To: Design
Subject: Kick-off, vintage-style desk microphone

Small broadcasters and interview studios want a desk microphone that looks like one from the 1940s but plugs into today's equipment. We plan 3,000 a year. The works cost should stay under 150 euros each, with tooling spread over three years.

Two people sit facing each other across a table with one microphone between them. It must hear front and back about equally and reject the sides. We want 80 Hz to 10 kHz within 6 dB, and no power supply. The output is balanced, 300 ohms at most, on a cable with a three-pin male plug to IEC 61076-2-103. The talker must be able to mute it at the head, and muting must not leave the line open to hum.

With the head upright, the middle of the pickup should be 300 to 370 mm above the desk. The head must aim from at least 30 degrees forward to 60 degrees back, without tools. Fingers give about 0.4 N m on whatever locks it. Locked, it must hold at least twice the head's own greatest weight moment.

The foot may take up a circle of 170 mm on the desk, and the whole may weigh 3.5 kg. It must not tip on a 15 degree slope, however the head is aimed.

People grab these things. With the foot held down, the top of the head must take a 50 N push toward the back without damage. A 40 N tug on the cable must not reach a soldered joint.

Some customers will take the head off our stand and put it on their own, so it must fit the usual 5/8 inch, 27 threads per inch stand thread.

Use is indoors, on desks with ordinary dust, and with people speaking close to it. Processes and suppliers are open.

# The design

**Hearing both sides without a supply**

A condenser capsule needs a supply. A moving-coil capsule hears mainly one side, so I would need two matched ones. A ribbon open on both faces answers to the pressure difference between front and back, so it rejects the sides by itself. I choose the ribbon and accept that it is delicate.

The foil is aluminium, 3.5 mm wide and 2.5 micrometres thick, with 38 mm free. The poles stand 3.8 mm apart, which leaves a slit of 0.15 mm at each edge. A 5 mm ribbon would need a 5.3 mm gap and lose roughly a quarter of the field. Two alnico horseshoes feed the poles; I estimate 0.34 T, still to be measured.

The way round the motor sets the treble. The drive vanishes when the path from front to back equals a wavelength. Round the outside of solid poles that path is 2 x 17.4 + 10 = 45 mm, a null near 7.7 kHz, inside our band. Two 9 mm holes through each pole shorten it to 2 x 4.5 + 10 = 19 mm and move the null to 18 kHz.

The foil's resistance is about 0.12 ohm (2.7e-8 x 0.038 / (0.0035 x 2.5e-6)). A 1:32 transformer makes that 120 ohms; with the windings and leads, the bought part is rated at 250.

**Keeping the motor clean and quiet**

Plate, brackets and clamps are brass, so they don't short the field. The plate hangs on four rubber mounts against clicks from the case. Gauze on both sides of the gap damps the ribbon and stops dust and breath. A closed deck in the body separates the motor from the switch and wiring below. The leads pass it through a close hole in a felt seat. The top clamp's return runs down both sides of the motor, so that the hum picked up by the two loops cancels.

The switch shorts the secondary to mute, so the line is never open. A series switch would leave it open.

**Where the head pivots**

The head is estimated at 1.08 kg, with its centre of mass 27 mm above the chosen pivot: 10.6 N x 27 mm = 0.29 N m at worst. A joint under the head would sit 47 mm lower and carry 10.6 x 0.074 = 0.78 N m. So the head hangs in a yoke, pivoted at its sides.

Each side has a phenolic friction washer on the body, the yoke's arm, and a steel washer keyed to the stud. That gives two rubbing faces a side. At 0.4 N m I expect 260 N of clamp. With friction of 0.15 at a mean radius of 6.6 mm, four faces hold 4 x 0.15 x 260 x 0.0066 = 1.0 N m. One knob alone would hold 0.5, short of the 0.58 required, so there are two.

The keyed washers keep the yoke's drag off the knobs, so tilting doesn't unscrew them. A disc spring between them still gives about 220 N with the knob a quarter turn back, so the head can be aimed without dropping.

**What a 50 N push does**

Square to the head, the push acts 115 mm from the pivot: 5.75 N m, far more than friction holds. The head slips until a 3 mm pin on each side meets the end of a curved slot in the yoke, at 45 degrees forward or 90 back. With slack knobs friction takes no share, and each pin carries 5.75 / 0.0065 / 2 = 440 N, 2.5 mm out from the body: 440 x 2.5 / 2.65 = 415 MPa, or twice that if one pin takes it all. I use hardened 45H pins, at least 450 HV or about 1,450 MPa tensile.

For the yoke and tube I take the head as upright, which is on the safe side. The yoke's floor is then twisted by 50 x 0.178 / 2 = 4.45 N m a side. On a 20 x 2.5 mm strip that is about 116 MPa in shear. S235 yields near 136, S355 near 205, so the yoke is S355. The tube sees 50 x 0.353 = 17.7 N m at its lower thread relief, 14.5 mm outside and 12 inside: 111 MPa, within S235.

**A foot that is wide but not solid**

The base is 152 mm across, on five feet centred 72.75 mm out. The tipping line is 72.75 x cos 36 = 59 mm from the axis. With the head level, I estimate the whole centre of mass 150 mm up and 11 mm off the axis: atan(48/150) = 18 degrees. A 130 mm base would tip below 15.

A solid iron base of this form would weigh about 3.4 kg and leave almost nothing of the 3.5 kg limit for the rest. Hollowed from below, it weighs about 1.1 kg. A 141 mm tube puts the ribbon's middle 331 mm above the desk.

Both tube ends carry the 5/8 inch thread. The lower one is locked; the upper one stays free, so head, yoke and socket come off together for another stand.

**Spending tooling only where shape needs it**

Over three years we make 9,000, so each 9,000 euros of tooling adds one euro to a microphone. The body earns a die: ribs, deck, bosses and switch frame come in one zinc casting, with 1 degree of draft on its sides. The knobs are compression moulded over brass inserts. One grille tool serves front and rear.

The yoke, chassis, cover, brackets and motor plate are laser cut, and bent where needed, with no dies of their own. Where one of them needs a thread, it takes a nut or clinch nut. The band is cut and bent in one plain U tool. The base is sand cast with a core and machined at its seat. Tube, socket, studs and friction washers are turned.

The grilles are brass with 1.2 mm square holes at 2.1 mm pitch, 33% open. Woven wire would also do, but its cut ends need binding; the sheet has a plain rim to solder into the band. Band and grilles make one stiff hood.

Magnets, ribbon, transformer, switch, tag strip, disc springs, pins, rubber parts, cable and plug are bought.

**Building it around a fragile foil**

The motor comes first: mounts, poles set with a gauge, magnets, insulators, then the ribbon in still air, then the screens. It is screwed to the deck and the hood goes over it at once. The wired chassis enters from below, 8 mm to the rear, and slides forward so that the slider enters its window. Then the cable is clamped and soldered, and the cover closed. The stand is built up, the head lowered into the yoke, and studs, pins, washers, springs and knobs added from outside.

**Check against the brief**

- Foot circle 170 mm: met, 152.
- Mass 3.5 kg: met, about 2.75.
- Pickup height: met, 331 mm.
- Aim: met, 45 degrees forward and 90 back.
- Hold twice the weight moment: met by calculation, 1.0 against 0.58 N m; the friction is to be tested.
- 15 degree slope: met by calculation, about 18.
- 50 N push: to be tested. Pins, yoke and tube pass by hand calculation; the pins' seats in the zinc are the place to watch. Their pressure and the bending of the studs' 4 mm necks must be worked out before release, with one pin taking it all.
- 40 N cable tug: to be tested. A clip on the chassis takes it.
- Front and back pickup, 80 Hz to 10 kHz within 6 dB: to be tested. From the path alone I expect to be 3 dB down at 8 kHz and 5 dB at 10 kHz.
- No supply: met.
- Balanced output: met, the unearthed secondary feeds pins 2 and 3.
- Output 300 ohms: rated 250, to be tested.
- Plug and stand thread: met, a three-pin male XLR to IEC 61076-2-103 and a 5/8 inch, 27 per inch socket.
- Mute at the head, line closed: met.
- Dust and close speech: to be tested. The gauze, the felt and the closed deck are there for them.
- 150 euros: not costed; parts, labour and tooling have still to be added up. Sheet parts without dies of their own and one grille tool for both sides serve it.

Some weak spots stay open. With both knobs more than half a turn loose, the head can fall onto its back stops with 10.6 x 0.027 = 0.29 J. The pin sum leaves out that blow; the stops need a buffer, or the knobs a limit to their slack. The rubber mounts are stiff and pass low thumps from the desk; softer ones are needed. Some air leaks round the screens, so they damp only in part until their edges are sealed. The ribbon has no stop of its own and needs one if breath stretches it. The magnets go on before it, so filings must be kept away while it is laid.

design.py (build123d, millimetres) builds the pieces and their assembly, and ends with product, the parts list, where each made piece names the folder of its shop programs. Its other words: bodies: what moves as one, the first standing still; joins: how the copies of a body hold; joints: a tree, each at 0 in the pose drawn; after: joints that move first; holds_by: the pair that keeps a setting, or hand, or load; flexible: thin and springy; stops: copies that meet at the end of a range; cables: drawn only; order: each copy with the way it comes from, and how far; show: about six seconds of the product at work; comes_out: pulls right out; yearly: how many are made in a year; spec: the ratings, loads, sizes and flows of such a product. Part 1 of 2:

FILE: design.py
"""Ribbon microphone that tilts in a yoke, on a desk stand."""
from math import degrees, radians, sqrt, tan

from build123d import *


# Threads
PITCH = {2: 0.4, 3: 0.5, 4: 0.7, 5: 0.8, 6: 1}
CLEAR = {2: 2.4, 3: 3.4, 4: 4.5}
CLINCH_HOLE = {3: 4.2, 4: 5.4}
STAND_D, STAND_PITCH, TAP_DRILL = 25.4 * 5 / 8, 25.4 / 27, 15  # 5/8"-27 microphone stand thread
STAND_MOUTH = 17  # countersink of both female stand threads

# Base, from its underside
BASE_R, BASE_H, PLINTH_H, PLINTH_STEP, SHOULDER_R = 76, 33, 12, 1.5, 5
STEP_RADII, STEP_TOP, STEP_H, STEP_RUN = (13, 22.5, 36, 50, 63), 31, 1.5, 0.6
BASE_WALL, HUB_WALL, RIM_W, HUB_R, HUB_Z, SAND_DRAFT = 4.5, 6.5, 6.5, 13, 14, 2  # hollow underside
FOOT_D, FOOT_H, FEET = 6, 2, 5

# Tube, socket, nameplate
TUBE_D, TUBE_L = 22, 141
TUBE_BORE, SPIGOT_L, RELIEF_D, RELIEF_W = 12, 18, 14.5, 2
SOCKET_D, SOCKET_H, NECK_D, SKIRT_H = 30, 34, 26, 20
SOCKET_TAP, SOCKET_BORE, SOCKET_SCREW_X, SOCKET_SCREW_DEPTH = 19.5, 21.5, 7.5, 7
LABEL_T, LABEL_H, LABEL_GAP = 0.5, 19.5, 0.05
LABEL_WRAP = 350  # seam at the back

# Yoke and pivots
YOKE_T, YOKE_W, YOKE_H, YOKE_R = 2.5, 20, 63, 4
TILT = 20
TILT_RANGE = (-45, 90)  # from upright
YOKE_OPEN = 0.4  # degrees: the free arms stand 0.4 mm clear of the friction washers, and the knobs draw them in
PIN_D, PIN_L, PIN_THREAD, PIN_RADIUS, PIN_SEAT, PIN_PLAY, PIN_SUNK = 3, 12, 3.6, 6.5, 3.03, 0.5, 0.5  # stop pin, screwed home on its shank
STUD_D, STUD_L, STUD_THREAD, STUD_TAIL, STUD_NECK, STUD_CHAMFER, PIVOT_PLAY = 6, 13, 7.5, 9, (4, 1.5), 0.6, 0.3  # M6 for the knob, M5 in the body
FLATS, FLATS_L, KEY_PLAY = 5, 10.5, 0.2  # the flats key both washers to the head, so that the yoke's drag never reaches the knob; they end inside the arm
DISC_D, DISC_T, WASHER_D, WASHER_T = 20, 1.5, 19, 1.5
DISC_BORE, DISC_LEAD = 7.6, 0.5
KNOB_D, KNOB_T, KNOB_RIM, FLUTES, FLUTE_D = 34, 10, 2.5, 72, 0.9
SPRING_D, SPRING_BORE, SPRING_T = 18, 6.2, 0.5  # disc spring, pressed flat; with the knob a quarter turn back its 220 N still hold the head
KNOB_HUB_D, KNOB_SUNK, KNOB_DOME, KNOB_HOLLOW, INSERT_D, INSERT_L, INSERT_TAP = 16, 1.5, 1.5, 6.5, 9, 8, 7

# Body; the head's origin is the middle of the pivot axis
HEAD_W, BODY_D, BODY_BOTTOM, RIM_Z, CHEEK_Z = 66, 51, -47, 6, 23.5
CORNER_R, EDGE_R, DRAFT = 4, 2, 1
RIB_PITCH, RIB_W, RIB_H = 10.5, 3, 1
SWITCH_Z, FRAME, FRAME_H, WINDOW = -22.5, (26, 14), 2, (19, 10)
PAD_H, PILOT_H, PILOT_PLAY = 1.5, 0.6, 0.2  # seat and pilot of the friction washer
GATE, GATE_Z = (4.5, 6), -15  # land for the gate, behind the right arm of the yoke
WALL, LEDGE, LEDGE_Z, DECK_T = 3, 0.7, 1, 2.5  # a deck shuts the motor off from the switch's room
EAR_X, EAR_W, BOSS_D, BRIDGE_W, BRIDGE_T, BRIDGE_Z = 25, 15, 11, 14, 2, 4.8
LEAD_Y, LEAD_HOLE = -12, 5  # way through the deck for the ribbon's leads
COLUMN_D, COLUMN_AT, COLUMN_TAP, POST_D = 6, (27, 14), 8, 7
GROMMET_HOLE, GROMMET_BOSS, CABLE_D = 7, (12, 1.2), 4

# Band and grilles
BAND_T, BAND_D, BAND_R, BAND_TOP = 2.5, 34, 3, 115
TOP_SCREW_X, SIDE_SCREW_Z = 16.5, 18.5
TONGUE_W, TONGUE_PLAY, SEAM = 10, 0.2, 0.1
GRILLE_CROWN, GRILLE_BARREL, GRILLE_R, GRILLE_T = 28, 245, 4, 0.8
MESH_PITCH, MESH_HOLE, MESH_GRID, MESH_WRAP = 2.1, 1.2, (28, 51), 2.1
GRILLE_EDGE, SOLDER_GAP, GRILLE_TRIM, TAB_W, LINER_T, LINER_EDGE = 8, 0.05, 3, 10, 0.5, 16  # both rims are soldered into the band, which makes one stiff hood
FELT, FELT_T, FELT_SQUEEZE, FELT_R, FELT_HOLE = (61, 15), 1.5, 0.3, 1.5, 3  # the grilles' feet press into felt, which also closes round the leads
ROUND_HEAD = (7, 3)
CASE_SCREW_L = 8

# Motor: about 0.34 T across the gap; it is magnetised when built, with both north legs on one pole
RIBBON_W, RIBBON_L, SLIT, CRIMP_PITCH, CRIMP_H = 3.5, 38, 0.15, 2, 0.5  # the slits are set with a gauge, in the play of the pole screws
RIBBON_TAIL = 6  # stands out of each clamp, to lay and tension the ribbon by
RIBBON_T = 0.05  # the foil is 2.5 micrometres thick
POLE_L = 36  # ends short of the ribbon's clamps, which must touch no other metal
POLE_W, POLE_T, POLE_TAPER, POLE_SCREW_X, POLE_SCREW_Z = 15.5, 10, 4, 13, 14.5
VENT_D, VENT_X, VENT_PITCH = 9, 9, 11  # sound passes through the poles: 19 mm from front to back, for the treble
MAGNET_W, MAGNET_H, MAGNET_LEG = 36, 30, 10.5
PLATE_T, PLATE_WINDOW, PLATE_EAR = 2, (13, 49), 5
STRIP_W, STRIP_H, STRIP_T, STRIP_SCREW_X, STRIP_HOLE = 13, 5, 1, 4.2, 2.1  # close holes: a strip can shift the foil by a third of a slit only
INSULATOR, INSULATOR_PITCH, LUG_W, LUG_L = (14, 13), 7, 3.5, 10.5
SCREEN_T, SCREEN_R, SCREEN_NOTCH = 0.5, 1, (8.5, 11.3)
CUSHION_D, CUSHION_H, CUSHION_STUD, CUSHION_TAP, CUSHION_Z = 8, 8, 6, 3.5, 44
BRACKET_T, BRACKET_W, BRACKET_H, BRACKET_TOE = 2, 47, 16, 7

# Bottom cover, and the chassis that hangs under the deck; places on it are as seen from below
COVER, COVER_T = (61, 46), 1.5
CHASSIS_W, CHASSIS_T, CHASSIS_Z, CHASSIS_REAR, FLANGE_Y, FLANGE_H = 45, 1.5, -10.5, 13, -20.6, 20
CHASSIS_SCREWS, CHASSIS_SHIFT = [(-18, -10.5), (18, -10.5), (18, 9)], 8  # it goes in so far to the rear, for the slider to pass the wall
SWITCH_SCREW_X, SWITCH_CASE, SWITCH_PLATE, SWITCH_LUG_X = 14.3, (22, 13, 9), (35, 13, 1), 6
CAN, CAN_AT, CAN_SCREW_Y, CAN_TAP, CAN_LUG = (18, 18, 24), (-13.5, 3.5), 5, 7.5, 5
TAGS_AT, TAGS_OFFSET, TAGS_H, TAGS_PITCH = (10.5, 1), 5, 13, 9
CLIP_AT, CLIP_T, CLIP_BORE = (7, 8), 0.6, 3.5

# Slider and plug
SLIDER, STROKE, SLIDER_RIBS = (10, 6.5, 10.7), 6, 8
XLR_D, XLR_L, BOOT_L, BOOT_END_D = 19, 65, 31, 15  # IEC 61076-2-103
XLR_BORE, XLR_SEAT, XLR_PIN_D, XLR_PIN_R, XLR_MOUTH = 15.8, 17, 2.4, 4, 15
PLUG_AT, PLUG_ANGLE = (53, -68.5), 42

# Worked out
TUBE_Z = FOOT_H + BASE_H
SOCKET_Z = TUBE_Z + TUBE_L
YOKE_Z = SOCKET_Z + SOCKET_H
PIVOT_Z = YOKE_Z + YOKE_H
PAD_X = HEAD_W / 2 + PAD_H
STUD_X = PAD_X + PILOT_H
ARM_X = PAD_X + DISC_T
WASHER_X = ARM_X + YOKE_T
SPRING_X = WASHER_X + WASHER_T
KNOB_X = SPRING_X + SPRING_T + WASHER_T
PIN_X = WASHER_X - PIN_SUNK - PIN_L
GRILLE_W = HEAD_W - 2 * (BAND_T + SOLDER_GAP)
GRILLE_TOP = BAND_TOP - BAND_T
GRILLE_H = GRILLE_TOP - (LEDGE_Z + FELT_T - FELT_SQUEEZE) + GRILLE_TRIM
GRILLE_Z = GRILLE_TOP - GRILLE_H / 2
FELT_Y = (EAR_W + 1 + FELT[1]) / 2
DECK_Z = LEDGE_Z - DECK_T
MOTOR_H = GRILLE_TOP - GRILLE_T - BRIDGE_Z
MOTOR_Z = BRIDGE_Z + MOTOR_H / 2
POLE_X = RIBBON_W / 2 + SLIT
PLATE_Y = POLE_T / 2
BRACKET_Y = PLATE_Y + PLATE_T + CUSHION_H
CUSHION_DROP = MOTOR_H / 2 - CUSHION_Z
MAGNET_HOLE = MAGNET_H - MAGNET_LEG / 2
STRIP_Z = (RIBBON_L + STRIP_H) / 2
INSULATOR_Z = STRIP_Z + INSULATOR_PITCH
FLOOR_Z = BODY_BOTTOM + COVER_T
SWITCH_Y = FLANGE_Y + CHASSIS_T
SWITCH_DROP = CHASSIS_Z - SWITCH_Z
GROMMET_Y, GROMMET_Z = BODY_D / 2 + GROMMET_BOSS[1], CHASSIS_Z - CHASSIS_T - CLIP_T - CABLE_D / 2
REAR_WALL = WALL + GROMMET_BOSS[1] - (DECK_Z - GROMMET_Z) * tan(radians(DRAFT))
SIDES = (-1, 1)
COLUMNS = [(i * COLUMN_AT[0], j * COLUMN_AT[1]) for i in SIDES for j in SIDES]
POSTS = [(-x, y) for x, y in CHASSIS_SCREWS]
BODY_TAPS = [(x, y, FLOOR_Z) for x, y in COLUMNS] + [(x, y, CHASSIS_Z) for x, y in POSTS]
CAN_SCREWS = [(CAN_AT[0], CAN_AT[1] + s * CAN_SCREW_Y) for s in SIDES]
POLE_SCREWS = [(i * POLE_SCREW_X, j * POLE_SCREW_Z) for i in SIDES for j in SIDES]
MAGNET_SCREWS = [(0, s * (POLE_L / 2 + MAGNET_HOLE)) for s in SIDES]
CUSHIONS = [(i * TOP_SCREW_X, j * CUSHION_Z) for i in SIDES for j in SIDES]
STRIP_SCREWS = [(i * STRIP_SCREW_X, j * STRIP_Z) for i in SIDES for j in SIDES]
INSULATOR_SCREWS = [(i * STRIP_SCREW_X, j * INSULATOR_Z) for i in SIDES for j in SIDES]
SIDE_PLANES = (Plane.YZ, Plane.YZ.rotated((0, 0, 180)))  # right, left
UP = (Align.CENTER, Align.CENTER, Align.MIN)
DOWN = (Align.CENTER, Align.CENTER, Align.MAX)
ON_EDGE = (Align.CENTER, Align.MIN)
UNDER_EDGE = (Align.CENTER, Align.MAX)


def base_casting():
    lean = tan(radians(SAND_DRAFT))
    steps = [(0, BASE_H), (STEP_RADII[0] - 0.3, BASE_H), (STEP_RADII[0], STEP_TOP)]
    for k, r in enumerate(STEP_RADII[1:]):
        steps += [(r - STEP_RUN / 2, STEP_TOP - k * STEP_H), (r + STEP_RUN / 2, STEP_TOP - (k + 1) * STEP_H)]
    edge_z, wall_r, inside_r = steps[-1][1], BASE_R - PLINTH_STEP, BASE_R - RIM_W
    rim = [(wall_r - edge_z * lean, edge_z), (wall_r - PLINTH_H * lean, PLINTH_H + 1), (BASE_R - PLINTH_H * lean, PLINTH_H), (BASE_R, 0)]
    roof = [(inside_r - edge_z * lean, edge_z - BASE_WALL), (HUB_R + 0.3, STEP_TOP - HUB_WALL)]
    with BuildPart() as p:
        with BuildSketch(Plane.XZ) as s:
            Polygon(*steps, *rim, (inside_r, 0), *roof, (HUB_R, HUB_Z), (0, HUB_Z), align=None)
            for corners, radius in ((rim[:1], SHOULDER_R), (roof, 3), (steps[1:] + rim[1:3], 0.8)):
                fillet([s.vertices().sort_by_distance((*c, 0))[0] for c in corners], radius)
        revolve(axis=Axis.Z)
    return p.part


def make_base():
    with BuildPart() as p:
        add(base_casting())
        with Locations((0, 0, BASE_H)):
            CounterSinkHole(STAND_D / 2, STAND_MOUTH / 2, counter_sink_angle=90)
    return p.part


def make_tube():
    with BuildPart() as p:
        Cylinder(STAND_D / 2, TUBE_L + 2 * SPIGOT_L)
        chamfer(p.edges().filter_by(GeomType.CIRCLE), 0.8)
        Cylinder(STAND_D / 2, TUBE_L + 2 * RELIEF_W, mode=Mode.SUBTRACT)
        Cylinder(RELIEF_D / 2, TUBE_L + 2 * RELIEF_W)
        Cylinder(TUBE_D / 2, TUBE_L)
        chamfer(p.edges().filter_by(GeomType.CIRCLE).group_by(SortBy.RADIUS)[-1], 0.3)
        Hole(TUBE_BORE / 2)
    return p.part


def make_socket():
    with BuildPart() as p:
        Cylinder(SOCKET_D / 2, SKIRT_H, align=UP)
        Cylinder(NECK_D / 2, SOCKET_H, align=UP)
        chamfer(p.edges().filter_by(GeomType.CIRCLE).group_by(Axis.Z)[-1], 0.5)
        with Locations(Rot(180, 0, 0)):
            CounterSinkHole(STAND_D / 2, STAND_MOUTH / 2, SOCKET_TAP, counter_sink_angle=90)
        Cylinder(TAP_DRILL / 2, SOCKET_BORE, align=UP, mode=Mode.SUBTRACT)
        with Locations([(s * SOCKET_SCREW_X, 0, SOCKET_H) for s in SIDES]):
            Hole(2, SOCKET_SCREW_DEPTH)
    return p.part


def make_nameplate():
    with BuildPart() as p:
        with BuildSketch(Plane.XZ):
            with Locations((SOCKET_D / 2 + LABEL_GAP, 0)):
                Rectangle(LABEL_T, LABEL_H, align=Align.MIN)
        revolve(axis=Axis.Z, revolution_arc=LABEL_WRAP)
    return p.part


def channel(width, height, thickness, radius):
    """Section of a strip bent to a U that opens upward; outside sizes, inside radius."""
    with BuildSketch() as s:
        RectangleRounded(width, 2 * height, radius + thickness, align=ON_EDGE)
        offset(amount=-thickness, mode=Mode.SUBTRACT)
        Rectangle(width, height, align=ON_EDGE, mode=Mode.INTERSECT)
    return s.sketch


def pivot_holes():
    """The journal's hole, and the slot whose ends stop the tilt."""
    slack = degrees(PIN_PLAY / 2 / PIN_RADIUS)
    first, last = TILT_RANGE[0] + slack, TILT_RANGE[1] - slack
    with BuildSketch() as s:
        with BuildLine(mode=Mode.PRIVATE):
            arc = CenterArc((0, 0), PIN_RADIUS, 90 - last, last - first)
        SlotArc(arc, PIN_D + PIN_PLAY)
        Circle((STUD_D + PIVOT_PLAY) / 2)
    return s.sketch


def make_yoke():
    with BuildPart() as p:
        with BuildSketch(Plane.XZ):
            add(channel(2 * WASHER_X, YOKE_H + YOKE_W, YOKE_T, YOKE_R))
        extrude(amount=YOKE_W / 2, both=True)
        with BuildSketch(Plane.YZ):
            Rectangle(YOKE_W, YOKE_H, align=ON_EDGE)
            with Locations((0, YOKE_H)):
                Circle(YOKE_W / 2)
                add(pivot_holes(), mode=Mode.SUBTRACT)
        extrude(amount=HEAD_W, both=True, mode=Mode.INTERSECT)
        with GridLocations(2 * SOCKET_SCREW_X, 0, 2, 1):
            Hole(CLEAR[4] / 2)
    return p.part


def make_stud():
    with BuildPart() as p:
        Cylinder(2.5, STUD_TAIL, align=DOWN)
        Cylinder(2.5, STUD_NECK[1], align=DOWN, mode=Mode.SUBTRACT)
        Cylinder(STUD_NECK[0] / 2, STUD_NECK[1], align=DOWN)
        Cylinder(STUD_D / 2, STUD_L, align=UP)
        rims = p.edges().filter_by(GeomType.CIRCLE).sort_by(Axis.Z)
        chamfer([rims[0], rims[-1]], STUD_CHAMFER)
        with Locations((0, 0, STUD_L)), GridLocations(0, FLATS + STUD_D, 1, 2):
            Box(STUD_D, STUD_D, FLATS_L, align=DOWN, mode=Mode.SUBTRACT)
    return p.part


def make_washer():
    with BuildPart() as p:
        Cylinder(WASHER_D / 2, WASHER_T, align=UP)
        with BuildSketch():
            Circle((STUD_D + KEY_PLAY) / 2)
            Rectangle(WASHER_D, FLATS + KEY_PLAY, mode=Mode.INTERSECT)
        extrude(amount=WASHER_T, mode=Mode.SUBTRACT)
    return p.part


def make_friction_washer():
    with BuildPart() as p:
        Cylinder(DISC_D / 2, DISC_T, align=UP)
        chamfer(p.edges().sort_by(Axis.Z)[-1], DISC_LEAD)
        Hole(DISC_BORE / 2)
        with Locations((0, PIN_RADIUS)):
            Hole((PIN_D + PIVOT_PLAY) / 2)
    return p.part


def make_knob():
    r, lean = KNOB_D / 2, KNOB_T * tan(radians(DRAFT))
    with BuildPart() as p:
        with BuildSketch(Plane.XZ) as s:
            with BuildLine():
                Polyline((0, KNOB_T + KNOB_DOME), (0, KNOB_SUNK), (KNOB_HUB_D / 2, KNOB_SUNK), (KNOB_HUB_D / 2 + 0.3, KNOB_HOLLOW), (r - KNOB_RIM - 0.3, KNOB_HOLLOW),
                         (r - KNOB_RIM, 0), (r, 0), (r - lean, KNOB_T))
                TangentArc((0, KNOB_T + KNOB_DOME), (r - lean, KNOB_T), tangent=(1, 0))
            make_face()
            fillet(s.vertices().filter_by_position(Axis.Y, KNOB_HOLLOW - 0.1, KNOB_T + 0.1), 0.8)
        revolve(axis=Axis.Z)
        with PolarLocations(r + 0.1, FLUTES):
            Cylinder(FLUTE_D / 2, 3 * KNOB_T, rotation=(0, -DRAFT, 0), mode=Mode.SUBTRACT)
        with Locations((0, 0, KNOB_SUNK)):
            add(make_insert(tapped=False), mode=Mode.SUBTRACT)
    return p.part


def body_plan(grow=0):
    """The body's outline from above: its sides are drafted from the middle."""
    x, y = HEAD_W / 2 + grow, BODY_D / 2 + grow
    narrow = x - y * tan(radians(DRAFT))
    with BuildSketch() as s:
        Polygon((x, 0), (narrow, y), (-narrow, y), (-x, 0), (-narrow, -y), (narrow, -y), align=None)
        fillet(s.vertices().filter_by(lambda v: abs(v.Y) > 1), CORNER_R + grow)
    return s.sketch


def body_room(way, length):
    """The hollow above (1) or below (-1) the deck."""
    wall = WALL - LEDGE if way > 0 else WALL
    with BuildPart() as p:
        with BuildSketch(Plane.XY.offset(LEDGE_Z if way > 0 else DECK_Z)):
            RectangleRounded(HEAD_W - 2 * wall, BODY_D - 2 * wall, 1.5)
            if way > 0:
                with GridLocations(2 * EAR_X + EAR_W, 0, 2, 1):
                    RectangleRounded(EAR_W, EAR_W, 1, mode=Mode.SUBTRACT)
        extrude(amount=length, dir=(0, 0, way), taper=-DRAFT * (0.5 if way > 0 else 1))
    return p.part


def deck_openings():
    """The hollow under the bridge, with the holes for the bracket's screws, and the hole for the leads."""
    with BuildPart() as p:
        with BuildSketch(Plane.XY.offset(DECK_Z)):
            RectangleRounded(2 * EAR_X, BRIDGE_W - 2 * BRIDGE_T, 1)
        extrude(amount=BRIDGE_Z - BRIDGE_T - DECK_Z, taper=2)
        with Locations([(s * TOP_SCREW_X, 0, BRIDGE_Z) for s in SIDES]):
            Cone(CLEAR[4] / 2 + 0.1, CLEAR[4] / 2, BRIDGE_T, align=DOWN)
        with Locations((0, LEAD_Y, DECK_Z)):
            Cone(LEAD_HOLE / 2 + 0.1, LEAD_HOLE / 2, DECK_T, align=UP)
    return p.part

def body_casting():
    with BuildPart() as p:
        # Shell, with a cheek on each side that rises to the band
        with BuildSketch(Plane.XY.offset(BODY_BOTTOM)):
            add(body_plan())
        extrude(amount=CHEEK_Z - BODY_BOTTOM)
        with BuildSketch(Plane.YZ) as s:
            Polygon((BODY_D, RIM_Z), (BODY_D, CHEEK_Z), (BAND_D / 2, CHEEK_Z), (BAND_D / 2 + 0.5, RIM_Z), align=None)
            fillet(s.vertices().group_by(Axis.Y)[0].sort_by(Axis.X)[0], EDGE_R)
            mirror(about=Plane.YZ)
        extrude(amount=HEAD_W, both=True, mode=Mode.SUBTRACT)
        rim = p.edges().filter_by_position(Axis.Z, RIM_Z - 0.1, CHEEK_Z - 1).filter_by(lambda e: abs(e.center().Y) > BAND_D / 2)
        fillet(rim.filter_by(lambda e: abs(e.center().X) > EAR_X or abs(e.center().Y) > BODY_D / 2 - 0.1), EDGE_R)
        fillet(p.edges().group_by(Axis.Z)[0], EDGE_R)
        # Three ribs
        with BuildPart(mode=Mode.PRIVATE) as rib:
            extrude(body_plan(RIB_H), RIB_W / 2, both=True)
            fillet(rib.edges().filter_by(Plane.XY), RIB_W / 2 - 0.1)
        with Locations([(0, 0, SWITCH_Z + k * RIB_PITCH) for k in (-1, 0, 1)]):
            add(rib.part)
        # Switch frame
        front = Plane.XZ.offset(BODY_D / 2).shift_origin((0, -BODY_D / 2, SWITCH_Z))
        with BuildSketch(front):
            RectangleRounded(*FRAME, 2.5)
        extrude(amount=FRAME_H, taper=10)
        fillet(p.faces().sort_by(Axis.Y)[0].edges(), 0.8)
        with BuildSketch(front.offset(FRAME_H)):
            RectangleRounded(*WINDOW, 1)
        extrude(amount=-FRAME_H - WALL - 1, taper=3, mode=Mode.SUBTRACT)
        add([body_room(1, CHEEK_Z), body_room(-1, BODY_D)], mode=Mode.SUBTRACT)
        # Bridge for the motor
        with BuildSketch(Plane.XY.offset(LEDGE_Z)):
            Rectangle(2 * EAR_X + 3, BRIDGE_W)
        extrude(amount=BRIDGE_Z - LEDGE_Z, taper=2)
        add(deck_openings(), mode=Mode.SUBTRACT)
        # Pivot pad, pilot and boss, and the recess for the band's tongue
        with BuildPart(mode=Mode.PRIVATE) as pivot:
            with BuildSketch(Plane.YZ.offset(PAD_X)):
                Circle(DISC_D / 2 - 0.5)
            extrude(amount=-PAD_H - 0.5, taper=-10)
            with BuildSketch(Plane.YZ.offset(PAD_X)):
                Circle((DISC_BORE - PILOT_PLAY) / 2)
            extrude(amount=PILOT_H)
            with BuildSketch(Plane.YZ.offset(EAR_X)):
                SlotCenterPoint((0, BOSS_D / 2), (0, 0), BOSS_D)
                split(bisect_by=Plane.XZ.offset(-LEDGE_Z))
            extrude(amount=HEAD_W / 2 - EAR_X - 1)
        with PolarLocations(0, 2):
            add(pivot.part)
        with BuildSketch(*[side.offset(HEAD_W / 2 - BAND_T) for side in SIDE_PLANES]):
            with Locations((0, SIDE_SCREW_Z + TONGUE_W / 2)):
                SlotCenterToCenter(TONGUE_W, TONGUE_W + 2 * TONGUE_PLAY, rotation=90)
        extrude(amount=BAND_T, mode=Mode.SUBTRACT)
        with BuildSketch(Plane.YZ.offset(STUD_X)):
            with Locations((0, GATE_Z)):
                Rectangle(*GATE)
        extrude(amount=-PILOT_H - PAD_H - 0.5)
        # Posts for the chassis, columns for the cover, and the boss and hole for the cable
        with BuildSketch(Plane.XY.offset(CHASSIS_Z)):
            with Locations(POSTS):
                Circle(POST_D / 2)
        extrude(amount=DECK_Z - CHASSIS_Z, taper=-DRAFT)
        with BuildPart(mode=Mode.PRIVATE) as column:
            with BuildSketch(Plane.XY.offset(FLOOR_Z)):
                SlotCenterPoint((HEAD_W / 2, 0), (COLUMN_AT[0], 0), COLUMN_D)
            extrude(amount=DECK_Z - FLOOR_Z, taper=-DRAFT / 2)
            split(bisect_by=Plane.YZ.offset(HEAD_W / 2 - 1.5), keep=Keep.BOTTOM)
        with PolarLocations(0, 2), GridLocations(0, 2 * COLUMN_AT[1], 1, 2):
            add(column.part)
        rear = Plane.XZ.offset(-GROMMET_Y).shift_origin((0, GROMMET_Y, GROMMET_Z))
        with BuildSketch(rear):
            Circle(GROMMET_BOSS[0] / 2)
        extrude(amount=GROMMET_BOSS[1], taper=-10)
        with BuildSketch(rear):
            Circle(GROMMET_HOLE / 2 + 0.15)
        extrude(amount=WALL + GROMMET_BOSS[1], taper=2, mode=Mode.SUBTRACT)
    return p.part


def make_body():
    with BuildPart() as p:
        add(body_casting())
        for z, d, end in ((0, 5, EAR_X - 1), (SIDE_SCREW_Z, 4, EAR_X - 1), (PIN_RADIUS, PIN_D, EAR_X - 1), (PIN_RADIUS, PIN_SEAT, PIN_X + PIN_THREAD)):
            with Locations([side.offset(STUD_X) for side in SIDE_PLANES]), Locations((0, z)):
                Cylinder(d / 2, STUD_X - end, align=DOWN, mode=Mode.SUBTRACT)
        with Locations(BODY_TAPS):
            Cylinder(1.5, COLUMN_TAP, align=UP, mode=Mode.SUBTRACT)
    return p.part


def make_band():
    with BuildPart() as p:
        with BuildSketch(Plane.XZ):
            add(channel(HEAD_W, BAND_TOP, BAND_T, BAND_R), rotation=180)
        extrude(amount=BAND_D / 2, both=True)
        with BuildSketch(Plane.YZ):
            Rectangle(BAND_D, BAND_TOP - CHEEK_Z - SEAM, align=UNDER_EDGE)
            with Locations((0, SIDE_SCREW_Z - BAND_TOP)):
                SlotCenterPoint((0, TONGUE_W / 2), (0, 0), TONGUE_W)
                Circle(CLEAR[4] / 2, mode=Mode.SUBTRACT)
        extrude(amount=HEAD_W, both=True, mode=Mode.INTERSECT)
        with GridLocations(2 * TOP_SCREW_X, 0, 2, 1):
            Hole(CLEAR[4] / 2)
    return p.part


def pillow(inset):
    """The grille's form, solid and so much under its outer face: a barrel with rounded edges, bulging toward -y."""
    with BuildPart() as p:
        with BuildSketch(Plane.YZ):
            with Locations((GRILLE_BARREL - GRILLE_CROWN, 0)):
                Circle(GRILLE_BARREL - inset)
            Rectangle(2 * GRILLE_CROWN + 2, GRILLE_H - 2 * inset, mode=Mode.INTERSECT)
        extrude(amount=GRILLE_W / 2 - inset, both=True)
        fillet(p.edges().filter_by(lambda e: e.center().Y < GRILLE_CROWN), GRILLE_R - inset)
    return p.part


def wall_openings(z):
    """Middle (y) and length of each opening in the grille's wall at this height."""
    barrel = GRILLE_BARREL - GRILLE_R
    start = GRILLE_BARREL - GRILLE_CROWN - sqrt(barrel**2 - z**2) - MESH_WRAP
    wire = MESH_PITCH - MESH_HOLE
    wall = wire - BAND_D / 2 - start
    count = min(round(wall / MESH_PITCH), 3)  # three longer openings where the wall is deep
    return [(start + (k + 0.5) * wall / count - wire / 2, wall / count - wire) for k in range(count)]


def mesh_openings():
    """Middle and sizes of the openings in the face (x, z), the side walls (y, z) and the top wall (x, y)."""
    xs, zs = ([(k - (count - 1) / 2) * MESH_PITCH for k in range(count)] for count in MESH_GRID)
    face = [(x, z) for x in xs for z in zs] + [(x, zs[-1] + MESH_PITCH) for x in xs[1:-1]]  # the two top corners stay whole
    return ([(x, z, MESH_HOLE, MESH_HOLE) for x, z in face],
            [(y, z, length, MESH_HOLE) for z in zs for y, length in wall_openings(z)],
            [(x, y, MESH_HOLE, length) for x in xs[1:-1] for y, length in wall_openings(GRILLE_H / 2 - GRILLE_R)])


def make_grille():
    with BuildPart() as p:
        add(pillow(0))
        add(pillow(GRILLE_T), mode=Mode.SUBTRACT)
        # The rim ends under the band, but for a tab whose hole locates it for soldering
        with BuildSketch(Plane.XY.offset(GRILLE_H / 2)):
            with Locations((0, -GRILLE_EDGE)):
                Rectangle(HEAD_W, GRILLE_CROWN, align=UNDER_EDGE)
        extrude(amount=GRILLE_TRIM - GRILLE_H, mode=Mode.INTERSECT)
        with BuildSketch(Plane.XY.offset(GRILLE_H / 2)):
            with Locations((-TOP_SCREW_X, 0)):
                SlotCenterPoint((0, -GRILLE_EDGE / 2), (0, 0), TAB_W)
                Circle(CLEAR[4] / 2, mode=Mode.SUBTRACT)
        extrude(amount=-GRILLE_T)
        # The mesh
        face, sides, top = mesh_openings()
        for plane, openings, depth in ((Plane.XY.offset(GRILLE_H / 2), top, GRILLE_R), (Plane.YZ, sides, HEAD_W), (Plane.XZ.offset(GRILLE_CROWN), face, GRILLE_CROWN)):
            add([plane * Pos(u - w / 2, v - h / 2, -depth / 2) * Solid.make_box(w, h, depth) for u, v, w, h in openings], mode=Mode.SUBTRACT)
    return p.part


def make_liner():
    with BuildPart() as p:
        add(pillow(GRILLE_T))
        add(pillow(GRILLE_T + LINER_T), mode=Mode.SUBTRACT)
        split(bisect_by=Plane.XZ.offset(LINER_EDGE))
        split(bisect_by=Plane.XY.offset(GRILLE_TRIM - GRILLE_H / 2))
    return p.part


def make_felt_seat():
    with BuildPart() as p:
        with BuildSketch():
            RectangleRounded(*FELT, FELT_R)
            with Locations((0, FELT_Y + LEAD_Y)):
                Circle(FELT_HOLE / 2, mode=Mode.SUBTRACT)
        extrude(amount=FELT_T)
    return p.part


# The motor's flat pieces lie in XY, with y along the ribbon; z is toward the front.
def make_motor_plate():
    with BuildPart() as p:
        with BuildSketch() as s:
            Rectangle(MAGNET_W, 2 * CUSHION_Z)
            with GridLocations(0, 2 * CUSHION_Z, 1, 2):
                Rectangle(2 * (TOP_SCREW_X + PLATE_EAR), 2 * PLATE_EAR)
            Rectangle(*PLATE_WINDOW, mode=Mode.SUBTRACT)
            Rectangle(2 * VENT_X + VENT_D, VENT_PITCH + VENT_D, mode=Mode.SUBTRACT)
            fillet(s.vertices(), 1.5)
            with Locations(POLE_SCREWS + MAGNET_SCREWS + CUSHIONS):
                Circle(CLEAR[3] / 2, mode=Mode.SUBTRACT)
            with Locations(INSULATOR_SCREWS):
                Circle(CLEAR[2] / 2, mode=Mode.SUBTRACT)
        extrude(amount=PLATE_T)
    return p.part


def make_pole():
    with BuildPart() as p:
        Box(POLE_W, POLE_L, POLE_T, align=(Align.MIN, Align.CENTER, Align.CENTER))
        chamfer(p.faces().sort_by(Axis.X)[0].edges().filter_by(Axis.Y), POLE_TAPER)
        with Locations([(VENT_X - POLE_X, s * VENT_PITCH / 2) for s in SIDES]):
            Hole(VENT_D / 2)
        with Locations([(POLE_SCREW_X - POLE_X, s * POLE_SCREW_Z) for s in SIDES]):
            Hole(1.5)
    return p.part


def make_insulator():
    with BuildPart() as p:
        with BuildSketch():
            Rectangle(*INSULATOR)
            with GridLocations(2 * STRIP_SCREW_X, INSULATOR_PITCH, 2, 2):
                Circle(1, mode=Mode.SUBTRACT)
        extrude(amount=PLATE_Y - STRIP_T)
    return p.part


def make_clamp_strip():
    with BuildPart() as p:
        with BuildSketch():
            RectangleRounded(STRIP_W, STRIP_H, 1)
            with GridLocations(2 * STRIP_SCREW_X, 0, 2, 1):
                Circle(STRIP_HOLE / 2, mode=Mode.SUBTRACT)
        extrude(amount=STRIP_T)
    return p.part


def make_terminal():
    with BuildPart() as p:
        add(make_clamp_strip())
        with BuildSketch():
            SlotCenterPoint((0, LUG_L / 2), (0, LUG_L), LUG_W)
            with Locations((0, LUG_L)):
                Circle(0.6, mode=Mode.SUBTRACT)
        extrude(amount=STRIP_T)
    return p.part


def screen_outline():
    """A cross, whose corners leave the pole screws free."""
    x, y = SCREEN_NOTCH
    quarter = [(MAGNET_W / 2, y), (x, y), (x, RIBBON_L / 2)]
    half = quarter + [(-u, v) for u, v in reversed(quarter)]
    return half + [(-u, -v) for u, v in half]


def make_screen():
    with BuildPart() as p:
        with BuildSketch() as s:
            Polygon(*screen_outline(), align=None)
            fillet(s.vertices(), SCREEN_R)
        extrude(amount=SCREEN_T)
    return p.part


def make_bracket():
    with BuildPart() as p:
        with BuildSketch(Plane.YZ):
            add(channel(2 * (BRACKET_Y + BRACKET_T), BRACKET_H, BRACKET_T, BRACKET_T), rotation=180)
        extrude(amount=BRACKET_W / 2, both=True)
        split(bisect_by=Plane.XZ.offset(BRACKET_TOE), keep=Keep.BOTTOM)
        with GridLocations(2 * TOP_SCREW_X, 0, 2, 1):
            Hole(CLINCH_HOLE[4] / 2)
        with Locations(Plane.XZ.shift_origin((0, 0, -CUSHION_DROP))), GridLocations(2 * TOP_SCREW_X, 0, 2, 1):
            Hole(CLEAR[3] / 2)
    return p.part


def chassis_floor():
    """The flat of the chassis, from its bend to the rear."""
    with BuildSketch() as s:
        with Locations((0, CHASSIS_REAR)):
            Rectangle(CHASSIS_W, CHASSIS_REAR - FLANGE_Y - 2 * CHASSIS_T, align=UNDER_EDGE)
        fillet(s.vertices().group_by(Axis.Y)[-1], 2)
        with Locations(CHASSIS_SCREWS + CAN_SCREWS):
            Circle(CLEAR[3] / 2, mode=Mode.SUBTRACT)
        with Locations(TAGS_AT, CLIP_AT):
            Circle(CLINCH_HOLE[3] / 2, mode=Mode.SUBTRACT)
    return s.sketch


def chassis_flange():
    """The upright part of the chassis, about the switch's middle."""
    with BuildSketch() as s:
        with Locations((0, 2 * CHASSIS_T - SWITCH_DROP)):
            Rectangle(CHASSIS_W, FLANGE_H - 2 * CHASSIS_T, align=ON_EDGE)
        fillet(s.vertices().group_by(Axis.Y)[-1], 2)
        RectangleRounded(WINDOW[0], SLIDER[1] + 2, 1, mode=Mode.SUBTRACT)
        with GridLocations(2 * SWITCH_SCREW_X, 0, 2, 1):
            Circle(CLINCH_HOLE[3] / 2, mode=Mode.SUBTRACT)
    return s.sketch


def make_chassis():
    with BuildPart() as p:
        extrude(chassis_floor(), CHASSIS_T)
        with BuildSketch(Plane.YZ):
            with Locations((FLANGE_Y + 2 * CHASSIS_T, 2 * CHASSIS_T)):
                Circle(2 * CHASSIS_T)
                Circle(CHASSIS_T, mode=Mode.SUBTRACT)
                Rectangle(2 * CHASSIS_T, 2 * CHASSIS_T, align=Align.MAX, mode=Mode.INTERSECT)
        extrude(amount=CHASSIS_W / 2, both=True)
        with BuildSketch(Plane.XZ.offset(-SWITCH_Y).shift_origin((0, SWITCH_Y, SWITCH_DROP))):
            add(chassis_flange())
        extrude(amount=CHASSIS_T)
    return p.part


def make_cover():
    with BuildPart() as p:
        with BuildSketch():
            RectangleRounded(*COVER, 2)
            with Locations(COLUMNS):
                Circle(CLEAR[3] / 2, mode=Mode.SUBTRACT)
        extrude(amount=COVER_T)
    return p.part


# Bought parts
def make_magnet():
    with BuildPart() as p:
        with BuildSketch():
            SlotOverall(2 * MAGNET_H, MAGNET_W, rotation=90)
            offset(amount=-MAGNET_LEG, mode=Mode.SUBTRACT)
            Rectangle(MAGNET_W, MAGNET_H, align=ON_EDGE, mode=Mode.INTERSECT)
            with Locations((0, MAGNET_HOLE)):
                Circle(CLEAR[3] / 2, mode=Mode.SUBTRACT)
        extrude(amount=POLE_T / 2, both=True)
    return p.part


def make_ribbon():
    crimps = [((k + 0.5) * CRIMP_PITCH / 2 - RIBBON_L / 2, (-1) ** k * CRIMP_H / 2) for k in range(2 * RIBBON_L // CRIMP_PITCH)]
    end = RIBBON_L / 2 + STRIP_H + RIBBON_TAIL
    line = [(-end, 0), (-RIBBON_L / 2, 0), *crimps, (RIBBON_L / 2, 0), (end, 0)]
    with BuildPart() as p:
        with BuildSketch(Plane.YZ):
            Polygon(*line, *[(y, z + RIBBON_T) for y, z in reversed(line)], align=None)
        extrude(amount=RIBBON_W / 2, both=True)
    return p.part


def make_cushion():
    with BuildPart() as p:
        Cylinder(CUSHION_D / 2, CUSHION_H, align=DOWN)
        Hole(1.5, CUSHION_TAP)
        with Locations((0, 0, -CUSHION_H)):
            Cylinder(1.5, CUSHION_STUD, align=DOWN)
    return p.part


def make_transformer():
    with BuildPart() as p:
        Box(*CAN, align=UP)
        fillet(p.edges().filter_by(Axis.Z), 2)
        with GridLocations(0, 2 * CAN_SCREW_Y, 1, 2):
            Hole(1.5, CAN_TAP)
        with Locations((0, 0, CAN[2])), GridLocations(2 * CAN_LUG, 2 * CAN_LUG, 2, 2):
            Cylinder(0.6, 4, align=UP)
    return p.part


def make_terminal_board():
    with BuildPart() as p:
        with Locations((TAGS_OFFSET / 2 - 1.5, 0)):
            Box(TAGS_OFFSET + 4, 6, CLIP_T, align=UP)
        Hole(CLEAR[3] / 2)
        with Locations((TAGS_OFFSET, 0)):
            with GridLocations(0, TAGS_PITCH, 1, 3), Locations((0, 0, TAGS_H)):
                Box(0.5, 3, 8, align=DOWN)
            Box(1, 4, 5, align=UP)
            with Locations((0, 0, 3)):
                Box(1.6, 2 * TAGS_PITCH + 6, 6, align=UP)
    return p.part


def make_switch():
    with BuildPart() as p:
        Box(*SWITCH_PLATE, align=DOWN)
        Box(*SWITCH_CASE, align=DOWN)
        Box(SLIDER[0] + STROKE, SLIDER[1] + 0.3, 2 * SWITCH_PLATE[2], mode=Mode.SUBTRACT)
        with Locations((0, 0, -SWITCH_PLATE[2])):
            Box(SWITCH_CASE[0] - 1.5, SWITCH_CASE[1] - 1.5, 4, align=DOWN, mode=Mode.SUBTRACT)
        with GridLocations(2 * SWITCH_SCREW_X, 0, 2, 1):
            Hole(CLEAR[3] / 2)
        with Locations((0, 0, -SWITCH_CASE[2])), GridLocations(2 * SWITCH_LUG_X, 0, 2, 1):
            Box(0.5, 2.5, 3, align=DOWN)
    return p.part


def make_slider():
    width, height, reach = SLIDER
    with BuildPart() as p:
        with BuildSketch(Plane.XZ):
            with Locations((0, reach - width)):
                Circle(width)
                with PolarLocations(width, SLIDER_RIBS - 1, start_angle=67.5, angular_range=45, endpoint=True):
                    Circle(0.35, mode=Mode.SUBTRACT)
            with Locations((0, -SWITCH_PLATE[2] - 1)):
                Rectangle(width, 2 * reach, align=ON_EDGE, mode=Mode.INTERSECT)
        extrude(amount=height / 2, both=True)
        with Locations((0, 0, -SWITCH_PLATE[2] - 0.1)):
            Box(width + 4, SWITCH_CASE[1] - 1.7, 3.8, align=DOWN)
    return p.part


def make_cable_clip():
    r = CABLE_D / 2 + CLIP_T
    with BuildPart() as p:
        with BuildSketch(Plane.XZ):
            with Locations((-CLIP_AT[0], 0)):
                Rectangle(CLIP_AT[0] + 3.5, 2 * CLIP_T, align=Align.MIN)
            with Locations((-CLIP_AT[0], r)):
                Circle(r)
                Circle(CLIP_BORE / 2, mode=Mode.SUBTRACT)
        extrude(amount=3, both=True)
        Hole(CLEAR[3] / 2)
    return p.part


def make_grommet():
    with BuildPart() as p:
        with Locations((0, 0, -1.5), (0, 0, REAR_WALL + 0.1)):
            Cylinder(GROMMET_HOLE / 2 + 1.2, 1.5, align=UP)
        Cylinder(GROMMET_HOLE / 2, REAR_WALL + 0.1, align=UP)
        Hole(CABLE_D / 2)
    return p.part


def make_insert(tapped=True):
    with BuildPart() as p:
        Cylinder(INSERT_D / 2, INSERT_L, align=UP)
        with Locations((0, 0, INSERT_L / 2)):
            Torus(INSERT_D / 2 + 0.3, 1, mode=Mode.SUBTRACT)
        if tapped:
            Hole(STUD_D / 2, INSERT_TAP)
    return p.part


def make_plug_shell():
    with BuildPart() as p:
        Cylinder(XLR_D / 2, XLR_L, align=UP)
        Hole(XLR_BORE / 2)
        Hole(XLR_SEAT / 2, XLR_L - XLR_MOUTH)
        chamfer(p.edges().group_by(Axis.Z)[-1], 0.4)
    return p.part


def make_plug_insert():
    with BuildPart() as p:
        Cylinder(XLR_SEAT / 2, XLR_L - XLR_MOUTH, align=UP)
        with Locations((0, 0, XLR_L - XLR_MOUTH)), PolarLocations(XLR_PIN_R, 3, angular_range=180, endpoint=True):
            Cylinder(XLR_PIN_D / 2, XLR_MOUTH - 2, align=UP)
    return p.part

def make_plug_boot():
    with BuildPart() as p:
        with BuildSketch(Plane.XZ) as s:
            Polygon((CABLE_D / 2, 0), (CABLE_D / 2, -BOOT_L), (BOOT_END_D / 2, -BOOT_L), (XLR_D / 2, -BOOT_L / 3), (XLR_D / 2, 0), align=None)
            fillet(s.vertices().sort_by(Axis.X)[2], 1.5)
        revolve(axis=Axis.Z)
    return p.part


def make_pan_screw(d, length):
    """ISO 7045."""
    across, high = {2: (4, 1.6), 3: (5.6, 2.4), 4: (8, 3.1)}[d]
    with BuildPart() as p:
        Cylinder(across / 2, high, align=UP)
        fillet(p.edges().sort_by(Axis.Z)[-1], high / 2)
        Cylinder(d / 2, length, align=DOWN)
    return p.part


def make_round_screw():
    across, high = ROUND_HEAD
    with BuildPart() as p:
        with BuildSketch(Plane.XZ):
            with BuildLine():
                Polyline((0, high), (0, -CASE_SCREW_L), (2, -CASE_SCREW_L), (2, 0), (across / 2, 0))
                TangentArc((0, high), (across / 2, 0), tangent=(1, 0))
            make_face()
        revolve(axis=Axis.Z)
        with Locations((0, 0, high)):
            Box(1, across, high, mode=Mode.SUBTRACT)
    return p.part


def make_disc_spring():
    with BuildPart() as p:
        Cylinder(SPRING_D / 2, SPRING_T, align=UP)
        Hole(SPRING_BORE / 2)
    return p.part


def make_nut():
    """ISO 4032 M3."""
    with BuildPart() as p:
        with BuildSketch():
            RegularPolygon(5.5 / 2, 6, major_radius=False)
        extrude(amount=2.4)
        Hole(1.5)
    return p.part


def make_clinch_nut(d):
    across, high = {3: (6.3, 1.5), 4: (7.9, 2)}[d]
    with BuildPart() as p:
        Cylinder(across / 2, high, align=UP)
        Cylinder(CLINCH_HOLE[d] / 2, 0.9, align=DOWN)
        Hole(d / 2)
    return p.part


def make_stop_pin():
    with BuildPart() as p:
        Cylinder(PIN_D / 2, PIN_L, align=UP)
        with Locations((0, 0, PIN_L)):
            Box(PIN_D, 0.4, 0.9, align=DOWN, mode=Mode.SUBTRACT)
    return p.part


def make_foot():
    with BuildPart() as p:
        Cone(FOOT_D / 2 - 0.5, FOOT_D / 2, FOOT_H, align=DOWN)
    return p.part


# Where the pieces stand
FLIP = Rot(0, 180, 0)
HEAD = Pos(0, 0, PIVOT_Z) * Rot(-TILT, 0, 0)
MOTOR = HEAD * Pos(0, 0, MOTOR_Z) * Rot(90, 0, 0)
CHASSIS = HEAD * Pos(0, 0, CHASSIS_Z - CHASSIS_T) * FLIP  # z points down
SWITCH = HEAD * Pos(0, SWITCH_Y, SWITCH_Z) * Rot(90, 0, 0)
PLUG = Pos(*PLUG_AT, XLR_D / 2) * Rot(0, 0, PLUG_ANGLE) * Rot(0, -90, 0)
HALF_TURNS = (Rot(0, 0, 0), Rot(0, 0, 180))
PIVOTS = [HEAD * side.location for side in SIDE_PLANES]  # z points outward
FACES = [HEAD * turn * Pos(0, 0, GRILLE_Z) for turn in HALF_TURNS]  # front, and its like at the rear
ENDS = [MOTOR * turn for turn in HALF_TURNS]  # top, bottom
BRACKETS = [place * Rot(-90, 0, 0) * Pos(0, 0, MOTOR_H / 2) for place in ENDS]

if __name__ == "__main__":
    foot, stud, disc, pin, knob, insert = make_foot(), make_stud(), make_friction_washer(), make_stop_pin(), make_knob(), make_insert()
    washer, spring, felt, nut, clinch3, clinch4 = make_washer(), make_disc_spring(), make_felt_seat(), make_nut(), make_clinch_nut(3), make_clinch_nut(4)
    grille, liner, bracket, cushion, pole, magnet = make_grille(), make_liner(), make_bracket(), make_cushion(), make_pole(), make_magnet()
    insulator, terminal, strip, screen, case_screw = make_insulator(), make_terminal(), make_clamp_strip(), make_screen(), make_round_screw()
    m2x6, m3x4, m3x5, m3x8, m3x16, m4x8 = (make_pan_screw(*size) for size in ((2, 6), (3, 4), (3, 5), (3, 8), (3, 16), (4, 8)))
    assembly = Compound(children=[
        Pos(0, 0, FOOT_H) * make_base(),  # Base-1
        *[Pos(0, 0, FOOT_H) * place * foot for place in PolarLocations(BASE_R - RIM_W / 2, FEET, start_angle=90)],  # Foot
        Pos(0, 0, TUBE_Z + TUBE_L / 2) * make_tube(),  # Tube-1
        Pos(0, 0, SOCKET_Z) * make_socket(),  # Socket-1
        Pos(0, 0, SOCKET_Z) * Rot(0, 0, 270 - LABEL_WRAP / 2) * make_nameplate(),  # Nameplate-1
        Pos(0, 0, YOKE_Z) * make_yoke(),  # Yoke-1
        *[Pos(s * SOCKET_SCREW_X, 0, YOKE_Z + YOKE_T) * m4x8 for s in SIDES],  # Yoke screw
        *[place * Pos(0, 0, STUD_X) * stud for place in PIVOTS],  # Stud
        *[place * Pos(0, 0, PAD_X) * disc for place in PIVOTS],  # Friction washer
        *[place * Pos(0, PIN_RADIUS, PIN_X) * pin for place in PIVOTS],  # Stop pin
        *[place * Pos(0, 0, x) * washer for x in (WASHER_X, KNOB_X - WASHER_T) for place in PIVOTS],  # Washer
        *[place * Pos(0, 0, SPRING_X) * spring for place in PIVOTS],  # Disc spring
        *[place * Pos(0, 0, KNOB_X - KNOB_SUNK) * knob for place in PIVOTS],  # Knob
        *[place * Pos(0, 0, KNOB_X) * insert for place in PIVOTS],  # Knob insert
        HEAD * make_body(),  # Body-1
        HEAD * Pos(0, 0, BAND_TOP) * make_band(),  # Band-1
        *[place * grille for place in FACES],  # Grille
        *[place * liner for place in FACES],  # Liner
        *[HEAD * turn * Pos(0, -FELT_Y, LEDGE_Z) * felt for turn in HALF_TURNS],  # Felt seat
        *[HEAD * Pos(s * TOP_SCREW_X, 0, BAND_TOP) * case_screw for s in SIDES],  # Top screw
        *[place * Pos(0, SIDE_SCREW_Z, HEAD_W / 2) * case_screw for place in PIVOTS],  # Side screw
        *[place * bracket for place in BRACKETS],  # Motor bracket
        *[place * Pos(s * TOP_SCREW_X, 0, -BRACKET_T) * FLIP * clinch4 for s in SIDES for place in BRACKETS],  # Bracket nut
        *[HEAD * Pos(s * TOP_SCREW_X, 0, BRIDGE_Z - BRIDGE_T) * FLIP * m4x8 for s in SIDES],  # Bracket screw
        *[MOTOR * Pos(x, y, -BRACKET_Y) * FLIP * cushion for x, y in CUSHIONS],  # Cushion
        *[MOTOR * Pos(x, y, -BRACKET_Y - BRACKET_T) * FLIP * m3x5 for x, y in CUSHIONS],  # Cushion screw
        *[MOTOR * Pos(x, y, -PLATE_Y) * nut for x, y in CUSHIONS],  # Cushion nut
        MOTOR * Pos(0, 0, -PLATE_Y - PLATE_T) * make_motor_plate(),  # Motor plate-1
        *[place * Pos(POLE_X, 0, 0) * pole for place in ENDS],  # Pole piece
        *[MOTOR * Pos(x, y, -PLATE_Y - PLATE_T) * FLIP * m3x8 for x, y in POLE_SCREWS],  # Pole screw
        *[place * Pos(0, POLE_L / 2) * magnet for place in ENDS],  # Magnet
        *[MOTOR * Pos(x, y, POLE_T / 2) * m3x16 for x, y in MAGNET_SCREWS],  # Magnet screw
        *[MOTOR * Pos(x, y, -PLATE_Y - PLATE_T) * FLIP * nut for x, y in MAGNET_SCREWS],  # Magnet nut
        *[place * Pos(0, STRIP_Z + INSULATOR_PITCH / 2, -PLATE_Y) * insulator for place in ENDS],  # Insulator
        *[MOTOR * Pos(x, y, -PLATE_Y - PLATE_T) * FLIP * m2x6 for x, y in INSULATOR_SCREWS],  # Insulator screw
        *[place * Pos(0, STRIP_Z, -STRIP_T) * terminal for place in ENDS],  # Ribbon terminal
        MOTOR * make_ribbon(),  # Ribbon-1
        *[place * Pos(0, STRIP_Z, RIBBON_T) * strip for place in ENDS],  # Clamp strip
        *[MOTOR * Pos(x, y, RIBBON_T + STRIP_T) * m2x6 for x, y in STRIP_SCREWS],  # Clamp screw
        *[MOTOR * Pos(0, 0, z) * screen for z in (POLE_T / 2, -PLATE_Y - PLATE_T - SCREEN_T)],  # Damping screen
        HEAD * Pos(0, 0, BODY_BOTTOM) * make_cover(),  # Cover-1
        *[HEAD * Pos(x, y, BODY_BOTTOM) * FLIP * m3x8 for x, y in COLUMNS],  # Cover screw
        CHASSIS * Pos(0, 0, -CHASSIS_T) * make_chassis(),  # Chassis-1
        *[CHASSIS * Pos(x, y) * m3x8 for x, y in CHASSIS_SCREWS],  # Chassis screw
        *[CHASSIS * Pos(x, y, -CHASSIS_T) * FLIP * clinch3 for x, y in (TAGS_AT, CLIP_AT)],  # Chassis nut
        CHASSIS * Pos(*CAN_AT) * make_transformer(),  # Transformer-1
        *[CHASSIS * Pos(x, y, -CHASSIS_T) * FLIP * m3x8 for x, y in CAN_SCREWS],  # Transformer screw
        CHASSIS * Pos(*TAGS_AT) * Rot(0, 0, -90) * make_terminal_board(),  # Terminal board-1
        CHASSIS * Pos(*TAGS_AT, CLIP_T) * m3x4,  # Earth screw-1
        CHASSIS * Pos(*CLIP_AT) * make_cable_clip(),  # Cable clamp-1
        CHASSIS * Pos(*CLIP_AT, 2 * CLIP_T) * m3x5,  # Cable clamp screw-1
        SWITCH * make_switch(),  # Switch-1
        SWITCH * Pos(-STROKE / 2, 0) * make_slider(),  # Slider-1
        *[SWITCH * Pos(s * SWITCH_SCREW_X, 0, -SWITCH_PLATE[2]) * FLIP * m3x4 for s in SIDES],  # Switch screw
        *[SWITCH * Pos(s * SWITCH_SCREW_X, 0, CHASSIS_T) * clinch3 for s in SIDES],  # Switch nut
        HEAD * Pos(0, GROMMET_Y, GROMMET_Z) * Rot(90, 0, 0) * make_grommet(),  # Grommet-1
        PLUG * make_plug_shell(),  # Plug shell-1
        PLUG * make_plug_insert(),  # Plug insert-1
        PLUG * make_plug_boot(),  # Plug boot-1
    ])


def at(frame, *point):
    return list((frame * Pos(*point)).position)


def way(frame, *direction):
    return list((frame * Pos(*direction)).position - frame.position)


def copies(name, count=2):
    return [f"{name}-{k + 1}" for k in range(count)]


def put(names, frame=Location(), direction=(0, 0, 1), travel=20):
    return {"put": names, "from": way(frame, *direction), "travel": travel}


def cable(d, finish, points):
    """A cable through (body, point) pairs; at each it heads from the point before to the one after."""
    last = len(points) - 1
    ways = [(Vector(*points[min(k + 1, last)][1]) - Vector(*points[max(k - 1, 0)][1])).normalized() for k in range(last + 1)]
    return {"d": d, "finish": finish, "through": [[body, point, list(w)] for (body, point), w in zip(points, ways)]}


def lead(colour, *points):
    return cable(1, f"{colour} plastic", [("head", at(HEAD, *point)) for point in points])


def harness(k):
    """The primary's way from the motor's foot to the transformer; the leads lie side by side, k of -1, 0 and 1."""
    return [(k, -9, MOTOR_Z - 39), (k, LEAD_Y, 6), (k, LEAD_Y, -2), (8 + k / 2, -6 - k, -5.5), (19, -k, -6), (25.5, -k, -10), (26.5, -k, -20), (26, 3 - k, -38), (22, 3.5 - k, -42)]


def ribbon_return(s):
    """From the top clamp down one side of the motor, in the ribbon's plane; the two sides' loops cancel hum."""
    upper = [(3, -6.5, 30), (19, -6.5, 27), (20.5, -0.5, 23), (20.5, 2.5, 10)]
    return [TOP_LUG, *[(s * x, y, MOTOR_Z + z) for x, y, z in upper], *[(s * x, y, MOTOR_Z - z) for x, y, z in reversed(upper)]]


def made(folder, material, finish, **more):
    return {"folder": folder, "material": material, "finish": finish, **more}


def thread(male, d, pitch, z0, z1, x=0, y=0):
    return {"male": male, "d": d, "pitch": pitch, "from": [x, y, z0], "to": [x, y, z1]}


# Ribbon to primary; secondary to the outer tags, with the switch across them to mute. The cable's cores
# take these to pins 2 and 3, and its screen joins the earthed middle tag to pin 1
PRIMARY, SECONDARY = ([(-CAN_AT[0] - i * CAN_LUG, CAN_AT[1] + j * CAN_LUG, CHASSIS_Z - CHASSIS_T - CAN[2] - 4) for j in SIDES] for i in SIDES)
TAGS = [(-TAGS_AT[0] + k * TAGS_PITCH, TAGS_AT[1] - TAGS_OFFSET, CHASSIS_Z - CHASSIS_T - TAGS_H) for k in (-1, 0, 1)]
CONTACTS = [(s * SWITCH_LUG_X, SWITCH_Y + SWITCH_CASE[2] + 3, SWITCH_Z) for s in SIDES]
TOP_LUG, LOW_LUG = ((0, 0, MOTOR_Z + s * (STRIP_Z + LUG_L)) for s in (1, -1))
FRAME_EARTH = (-MAGNET_W / 2, PLATE_Y + PLATE_T / 2, MOTOR_Z - 36)
CABLE_END = (0, CLIP_AT[1] - 5, GROMMET_Z)
CABLE_INSIDE = [CABLE_END, *[(0, y, GROMMET_Z) for y in (CLIP_AT[1], GROMMET_Y - 6, GROMMET_Y + 2, GROMMET_Y + 5)]]
CABLE_LOOP = [(-1, 41, 230), (-2, 37, 195), (-6, 27, 125), (-11, 11, 81), (-17, -12, 59), (-31, -29, 48), (-52, -37, 45), (-71, -30, 46), (-81, -6, 50), (-78, 21, 55), (-64, 46, 61),
              (-42, 66, 66), (-21, 71, 68), (-1, 70, 67), (15, 61, 63), (29, 40, 55), (43, 18, 45), (66, -3, 34), (81, -21, 20), (83, -37, 11)]
SLIDE_SWITCH, XLR = "slide switch SPST, 6 mm stroke, with detent", "XLR cable plug, 3 pins, male"
CASE_SCREW = {"bought": "slotted round-head screw DIN 86 M4x8", "material": "steel", "finish": "nickel", "threads": [thread(True, 4, PITCH[4], 0, -CASE_SCREW_L)]}
KNOB_TURNS, KNOB_EASED = 360 * (STUD_X + STUD_L - KNOB_X) / PITCH[6], 90
BEHIND = (0, 0, -1)

product = {
    "name": "Tilting ribbon desk microphone",
    "yearly": 3000,
    "pieces": {
        "Base": made("base", "cast iron", "#202022 paint", threads=[thread(False, STAND_D, STAND_PITCH, BASE_H, HUB_Z)]),
